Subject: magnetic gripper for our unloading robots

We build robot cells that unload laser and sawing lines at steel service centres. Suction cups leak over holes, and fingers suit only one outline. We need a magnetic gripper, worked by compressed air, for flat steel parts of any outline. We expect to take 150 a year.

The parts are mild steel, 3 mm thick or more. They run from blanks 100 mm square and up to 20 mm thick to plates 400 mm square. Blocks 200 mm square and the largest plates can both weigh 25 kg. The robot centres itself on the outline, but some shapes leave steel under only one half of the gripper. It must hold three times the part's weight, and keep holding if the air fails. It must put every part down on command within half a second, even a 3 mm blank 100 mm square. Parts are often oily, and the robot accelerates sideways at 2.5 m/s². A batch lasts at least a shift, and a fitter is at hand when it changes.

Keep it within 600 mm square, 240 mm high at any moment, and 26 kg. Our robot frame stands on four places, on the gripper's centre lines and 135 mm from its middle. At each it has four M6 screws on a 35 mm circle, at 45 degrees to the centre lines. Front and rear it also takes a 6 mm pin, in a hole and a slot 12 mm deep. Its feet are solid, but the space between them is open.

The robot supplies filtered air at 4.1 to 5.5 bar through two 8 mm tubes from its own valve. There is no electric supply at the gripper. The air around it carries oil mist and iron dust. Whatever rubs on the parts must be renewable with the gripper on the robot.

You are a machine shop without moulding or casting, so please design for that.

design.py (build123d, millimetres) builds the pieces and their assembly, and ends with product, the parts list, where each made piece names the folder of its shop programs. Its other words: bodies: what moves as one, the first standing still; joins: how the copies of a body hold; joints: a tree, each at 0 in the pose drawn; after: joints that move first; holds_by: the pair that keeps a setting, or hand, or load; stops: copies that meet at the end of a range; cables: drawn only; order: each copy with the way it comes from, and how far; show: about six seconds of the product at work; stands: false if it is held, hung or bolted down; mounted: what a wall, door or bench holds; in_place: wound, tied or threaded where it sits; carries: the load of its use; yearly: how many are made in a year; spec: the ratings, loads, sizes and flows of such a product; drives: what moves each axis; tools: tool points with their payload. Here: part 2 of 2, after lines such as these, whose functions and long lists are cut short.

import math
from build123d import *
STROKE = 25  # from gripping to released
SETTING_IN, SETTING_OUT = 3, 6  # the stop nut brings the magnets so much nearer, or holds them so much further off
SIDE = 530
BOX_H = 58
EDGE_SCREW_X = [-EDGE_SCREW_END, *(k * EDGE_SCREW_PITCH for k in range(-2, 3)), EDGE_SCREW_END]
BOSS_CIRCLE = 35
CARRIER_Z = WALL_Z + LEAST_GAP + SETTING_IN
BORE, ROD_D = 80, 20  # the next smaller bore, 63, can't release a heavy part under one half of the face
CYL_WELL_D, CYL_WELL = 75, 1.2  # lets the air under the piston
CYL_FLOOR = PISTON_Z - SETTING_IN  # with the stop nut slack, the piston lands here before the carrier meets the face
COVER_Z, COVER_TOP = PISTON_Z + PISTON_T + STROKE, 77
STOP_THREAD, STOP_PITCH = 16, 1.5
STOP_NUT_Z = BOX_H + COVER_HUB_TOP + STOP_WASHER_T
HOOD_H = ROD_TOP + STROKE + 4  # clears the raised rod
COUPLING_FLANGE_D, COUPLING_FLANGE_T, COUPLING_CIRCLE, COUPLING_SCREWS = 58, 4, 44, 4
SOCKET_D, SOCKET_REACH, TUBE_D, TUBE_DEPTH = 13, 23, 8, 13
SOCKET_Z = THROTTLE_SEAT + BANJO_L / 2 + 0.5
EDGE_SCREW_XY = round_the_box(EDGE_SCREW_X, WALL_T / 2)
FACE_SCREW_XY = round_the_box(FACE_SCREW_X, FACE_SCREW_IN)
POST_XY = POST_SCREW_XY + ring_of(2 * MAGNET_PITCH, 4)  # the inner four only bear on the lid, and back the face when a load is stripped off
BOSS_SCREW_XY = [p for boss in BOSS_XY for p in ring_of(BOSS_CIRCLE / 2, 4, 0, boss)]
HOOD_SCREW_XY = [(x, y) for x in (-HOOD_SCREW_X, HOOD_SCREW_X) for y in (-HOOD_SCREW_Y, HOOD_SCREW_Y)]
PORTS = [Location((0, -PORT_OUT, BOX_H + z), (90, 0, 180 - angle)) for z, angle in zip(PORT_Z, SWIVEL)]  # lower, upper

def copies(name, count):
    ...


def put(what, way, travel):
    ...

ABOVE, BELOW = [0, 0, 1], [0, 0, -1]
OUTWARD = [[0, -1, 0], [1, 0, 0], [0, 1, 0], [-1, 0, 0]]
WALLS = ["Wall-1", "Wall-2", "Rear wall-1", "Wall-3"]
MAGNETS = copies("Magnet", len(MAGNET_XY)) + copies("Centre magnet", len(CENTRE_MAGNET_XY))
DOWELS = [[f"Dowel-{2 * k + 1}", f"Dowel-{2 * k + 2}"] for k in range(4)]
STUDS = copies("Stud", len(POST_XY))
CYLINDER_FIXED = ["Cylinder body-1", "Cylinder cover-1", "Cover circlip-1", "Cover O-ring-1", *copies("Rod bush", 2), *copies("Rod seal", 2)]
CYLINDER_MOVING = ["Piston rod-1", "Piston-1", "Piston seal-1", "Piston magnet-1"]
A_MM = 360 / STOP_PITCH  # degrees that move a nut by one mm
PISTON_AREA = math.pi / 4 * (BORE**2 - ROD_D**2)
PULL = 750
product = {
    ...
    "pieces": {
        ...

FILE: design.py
        "Rod screw": {"bought": "ISO7380 M10x25", "finish": "stainless steel"},
        "Cylinder bolt": {"bought": "ISO4762 M8x80", "finish": "blackened steel"},
    },
    "bodies": {
        "housing": ["Lid-1"],
        "magnet plate": [*CYLINDER_MOVING, "Ball sleeve-1", "Rod screw-1", "Ball seat-1", "Coupling-1", "Carrier-1", *MAGNETS,
                         *copies("Coupling screw", COUPLING_SCREWS), *copies("Bush holder", 4), *copies("Guide bush", 4)],
        "stop nut": ["Stop nut-1"],
        "lock nut": ["Lock nut-1"],
    },
    # Every screw is set with medium threadlocker, and every post on its stud with strong; the joins leave this out
    "joins": [
        # Epoxy. North and south take turns: among the centre magnets like a chessboard, among the others row by row
        *[[magnet, "Carrier-1", "glue"] for magnet in MAGNETS],
        *[[f"Bush holder-{k}", "Carrier-1", "press"] for k in range(1, 5)],
        *[[f"Guide bush-{k}", f"Bush holder-{k}", "press"] for k in range(1, 5)],
        *[[f"Guide rod-{k}", f"Boss-{k}", "press"] for k in range(1, 5)],
        *[[f"Locating pin-{k}", f"Guide rod-{2 * k}", "press"] for k in (1, 2)],
        *[[dowel, wall, "press"] for pair, wall in zip(DOWELS, WALLS) for dowel in pair],
        *[[stud, "Face sheet-1", "press"] for stud in STUDS],
        ["Facing-1", "Face sheet-1", "glue"],  # acrylic transfer tape
        *[[f"Corner seal-{k}", wall, "glue"] for k in range(1, 5) for wall in (WALLS[k % 4], WALLS[(k + 1) % 4])],
    ],
    "joints": [{"name": "lift", "type": "slide", "on": "housing", "moves": "magnet plate", "at": [0, 0, BOX_H], "axis": ABOVE, "range": [0, STROKE]},
               # Set with the air vented and locked off, as the hood is then off: the plate rises or sinks as the nut turns
               {"name": "grip setting", "type": "screw", "on": "magnet plate", "moves": "stop nut", "at": [0, 0, STOP_NUT_Z], "axis": ABOVE, "pitch": STOP_PITCH,
                "range": [-SETTING_OUT * A_MM, SETTING_IN * A_MM], "after": {"lift": STROKE, "lock": SETTING_IN * A_MM},
                "holds_by": ["Lock nut-1", "Stop nut-1"]},
               {"name": "lock", "type": "screw", "on": "magnet plate", "moves": "lock nut", "at": [0, 0, STOP_NUT_Z], "axis": ABOVE, "pitch": STOP_PITCH,
                "range": [0, SETTING_IN * A_MM], "holds_by": ["Lock nut-1", "Stop nut-1"]}],
    "stops": [{"joint": "lift", "at": 0, "between": ["Stop nut-1", "Stop washer-1"]},
              {"joint": "lift", "at": STROKE, "between": ["Piston-1", "Cylinder cover-1"]}],
    # Rated and peak are the piston's force at 0.5 and 0.55 MPa; the seals take about 100 N of it
    "drives": [{"joint": "lift", "by": ["Cylinder body-1", "Piston rod-1"], "rated": round(0.5 * PISTON_AREA), "peak": round(0.55 * PISTON_AREA), "speed": 100, "brake": False}],
    # The load lies against the level face and hangs on the carrier by the magnets' pull
    # Sideways the facing holds the rated load with 300 N dry and 150 N oily, so the robot keeps under 6 and 3 m/s2
    "tools": [{"on": "Carrier-1", "at": [0, 0, 0], "payload_kg": 25}],
    # Supply: filtered air at 0.41 to 0.55 MPa from the robot's 5/2 double-solenoid valve, by two 8 mm tubes that end at the throttles.
    # The upper port lowers the magnets, the lower port lifts them. Without air the plate stays down and the load is held.
    # The gripper has no electric part; the piston's magnet works the user's switches in the cylinder's grooves.
    "cables": [],
    "order": [
        {"put": ["Lid-1"]},
        put(CYLINDER_FIXED + CYLINDER_MOVING, ABOVE, 50),
        put(copies("Cylinder bolt", 4), ABOVE, 95),  # 12 N m, as they hold in the lid by one diameter
        *[put([f"Throttle stem-{k}", f"Throttle banjo-{k}"], OUTWARD[0], 15) for k in (1, 2)],
        put(["Stop washer-1"], ABOVE, 55),
        put(["Stop nut-1"], ABOVE, 50),
        put(["Lock nut-1"], ABOVE, 30),  # jammed again at the final test, once the pull is set
        {"group": "plate", "steps": [
            {"put": ["Carrier-1"]},
            put(copies("Bush holder", 4), ABOVE, 20),
            put(copies("Guide bush", 4), ABOVE, 30),  # on a stepped mandrel, each joint square to the line to the centre; then oiled
            put(MAGNETS, ABOVE, 15),  # a jig holds each on the floor of its pocket until the glue has set
            put(["Coupling-1"], ABOVE, 20),
            put(copies("Coupling screw", COUPLING_SCREWS), ABOVE, 20)]},
        put(["@plate"], BELOW, 30),
        {"group": "ball joint", "steps": [
            {"put": ["Rod screw-1"]},
            put(["Ball sleeve-1"], ABOVE, 30),
            put(["Ball seat-1"], ABOVE, 30)]},
        put(["@ball joint"], BELOW, 40),  # 25 N m; the jammed nuts hold the rod
        *[{"group": f"guide {k}", "steps": [
            {"put": [f"Boss-{k}"]},
            put([f"Guide rod-{k}"], BELOW, 30),
            *([put([f"Locating pin-{k // 2}"], ABOVE, 15)] if k % 2 == 0 else [])]} for k in range(1, 5)],
        *[put([f"@guide {k}"], ABOVE, 65) for k in range(1, 5)],
        put(copies("Boss screw", len(BOSS_SCREW_XY)), ABOVE, 25),  # tightened with the plate raised, so that the bushes line the rods up
        *[{"group": f"side {k}", "steps": [
            {"put": [wall]},
            put(pair, ABOVE, 10),
            *([put(["Breather-1"], OUTWARD[k], 15)] if wall == "Rear wall-1" else [])]} for k, (wall, pair) in enumerate(zip(WALLS, DOWELS))],
        *[step for k in range(4) for step in (
            put([f"@side {k}"], BELOW, 55),
            put(copies("Edge screw", len(EDGE_SCREW_XY))[k * len(EDGE_SCREW_X):(k + 1) * len(EDGE_SCREW_X)], ABOVE, 20))],
        {"put": copies("Corner seal", 4), "in_place": "poured"},
        {"group": "face", "steps": [
            {"put": ["Face sheet-1"]},
            put(STUDS, BELOW, 15),
            put(copies("Post", len(POST_XY)), ABOVE, 30),
            put(["Facing-1"], BELOW, 15)]},
        put(["@face"], BELOW, 55),  # the last piece on from below, so that it is changed on the robot
        put(copies("Face screw", len(FACE_SCREW_XY)), BELOW, 15),
        put(copies("Post screw", 4), ABOVE, 20),
        put(["Hood-1"], ABOVE, 140),  # after the final test, once the nuts are jammed
        put(copies("Hood screw", len(HOOD_SCREW_XY)), ABOVE, 15),
    ],
    "show": 3 * [{"move": {"lift": STROKE}, "seconds": 0.5},  # release
                 {"move": {"lift": STROKE}, "seconds": 0.5},
                 {"move": {"lift": 0}, "seconds": 0.5},  # grip
                 {"move": {"lift": 0}, "seconds": 0.5}],
    "stands": False,
    "mounted": copies("Boss", 4),
    "carries": [{"on": ["Carrier-1"], "newtons": PULL}],
    "spec": {
        "size": [SIDE, SIDE, BOX_H + HOOD_H],
        "grams": 24300,
        "work": [{"drive": "lift", "by": "fluid", "out": "lift", "travel": STROKE, "newtons": PULL, "rated": round(0.41 * PISTON_AREA)}],
        "loads": [{"on": "Face sheet-1", "newtons": PULL, "way": ABOVE},
                  {"on": "Carrier-1", "newtons": PULL, "way": BELOW, "at": [96, 0, CARRIER_Z]}],  # a part under one half of the face, with the nut set for it
        "flows": [{"of": "air", "bar": 5.5, "in": list((port * Pos(SOCKET_REACH - 2, 0, SOCKET_Z)).position), "out": [0, BORE / 3, BOX_H + z]}
                  for port, z in zip(PORTS, (CYL_FLOOR - CYL_WELL / 2, COVER_Z - STROKE / 2))],
        "mates": [["Boss-1", f"PCD {BOSS_CIRCLE}"]],
    },
}
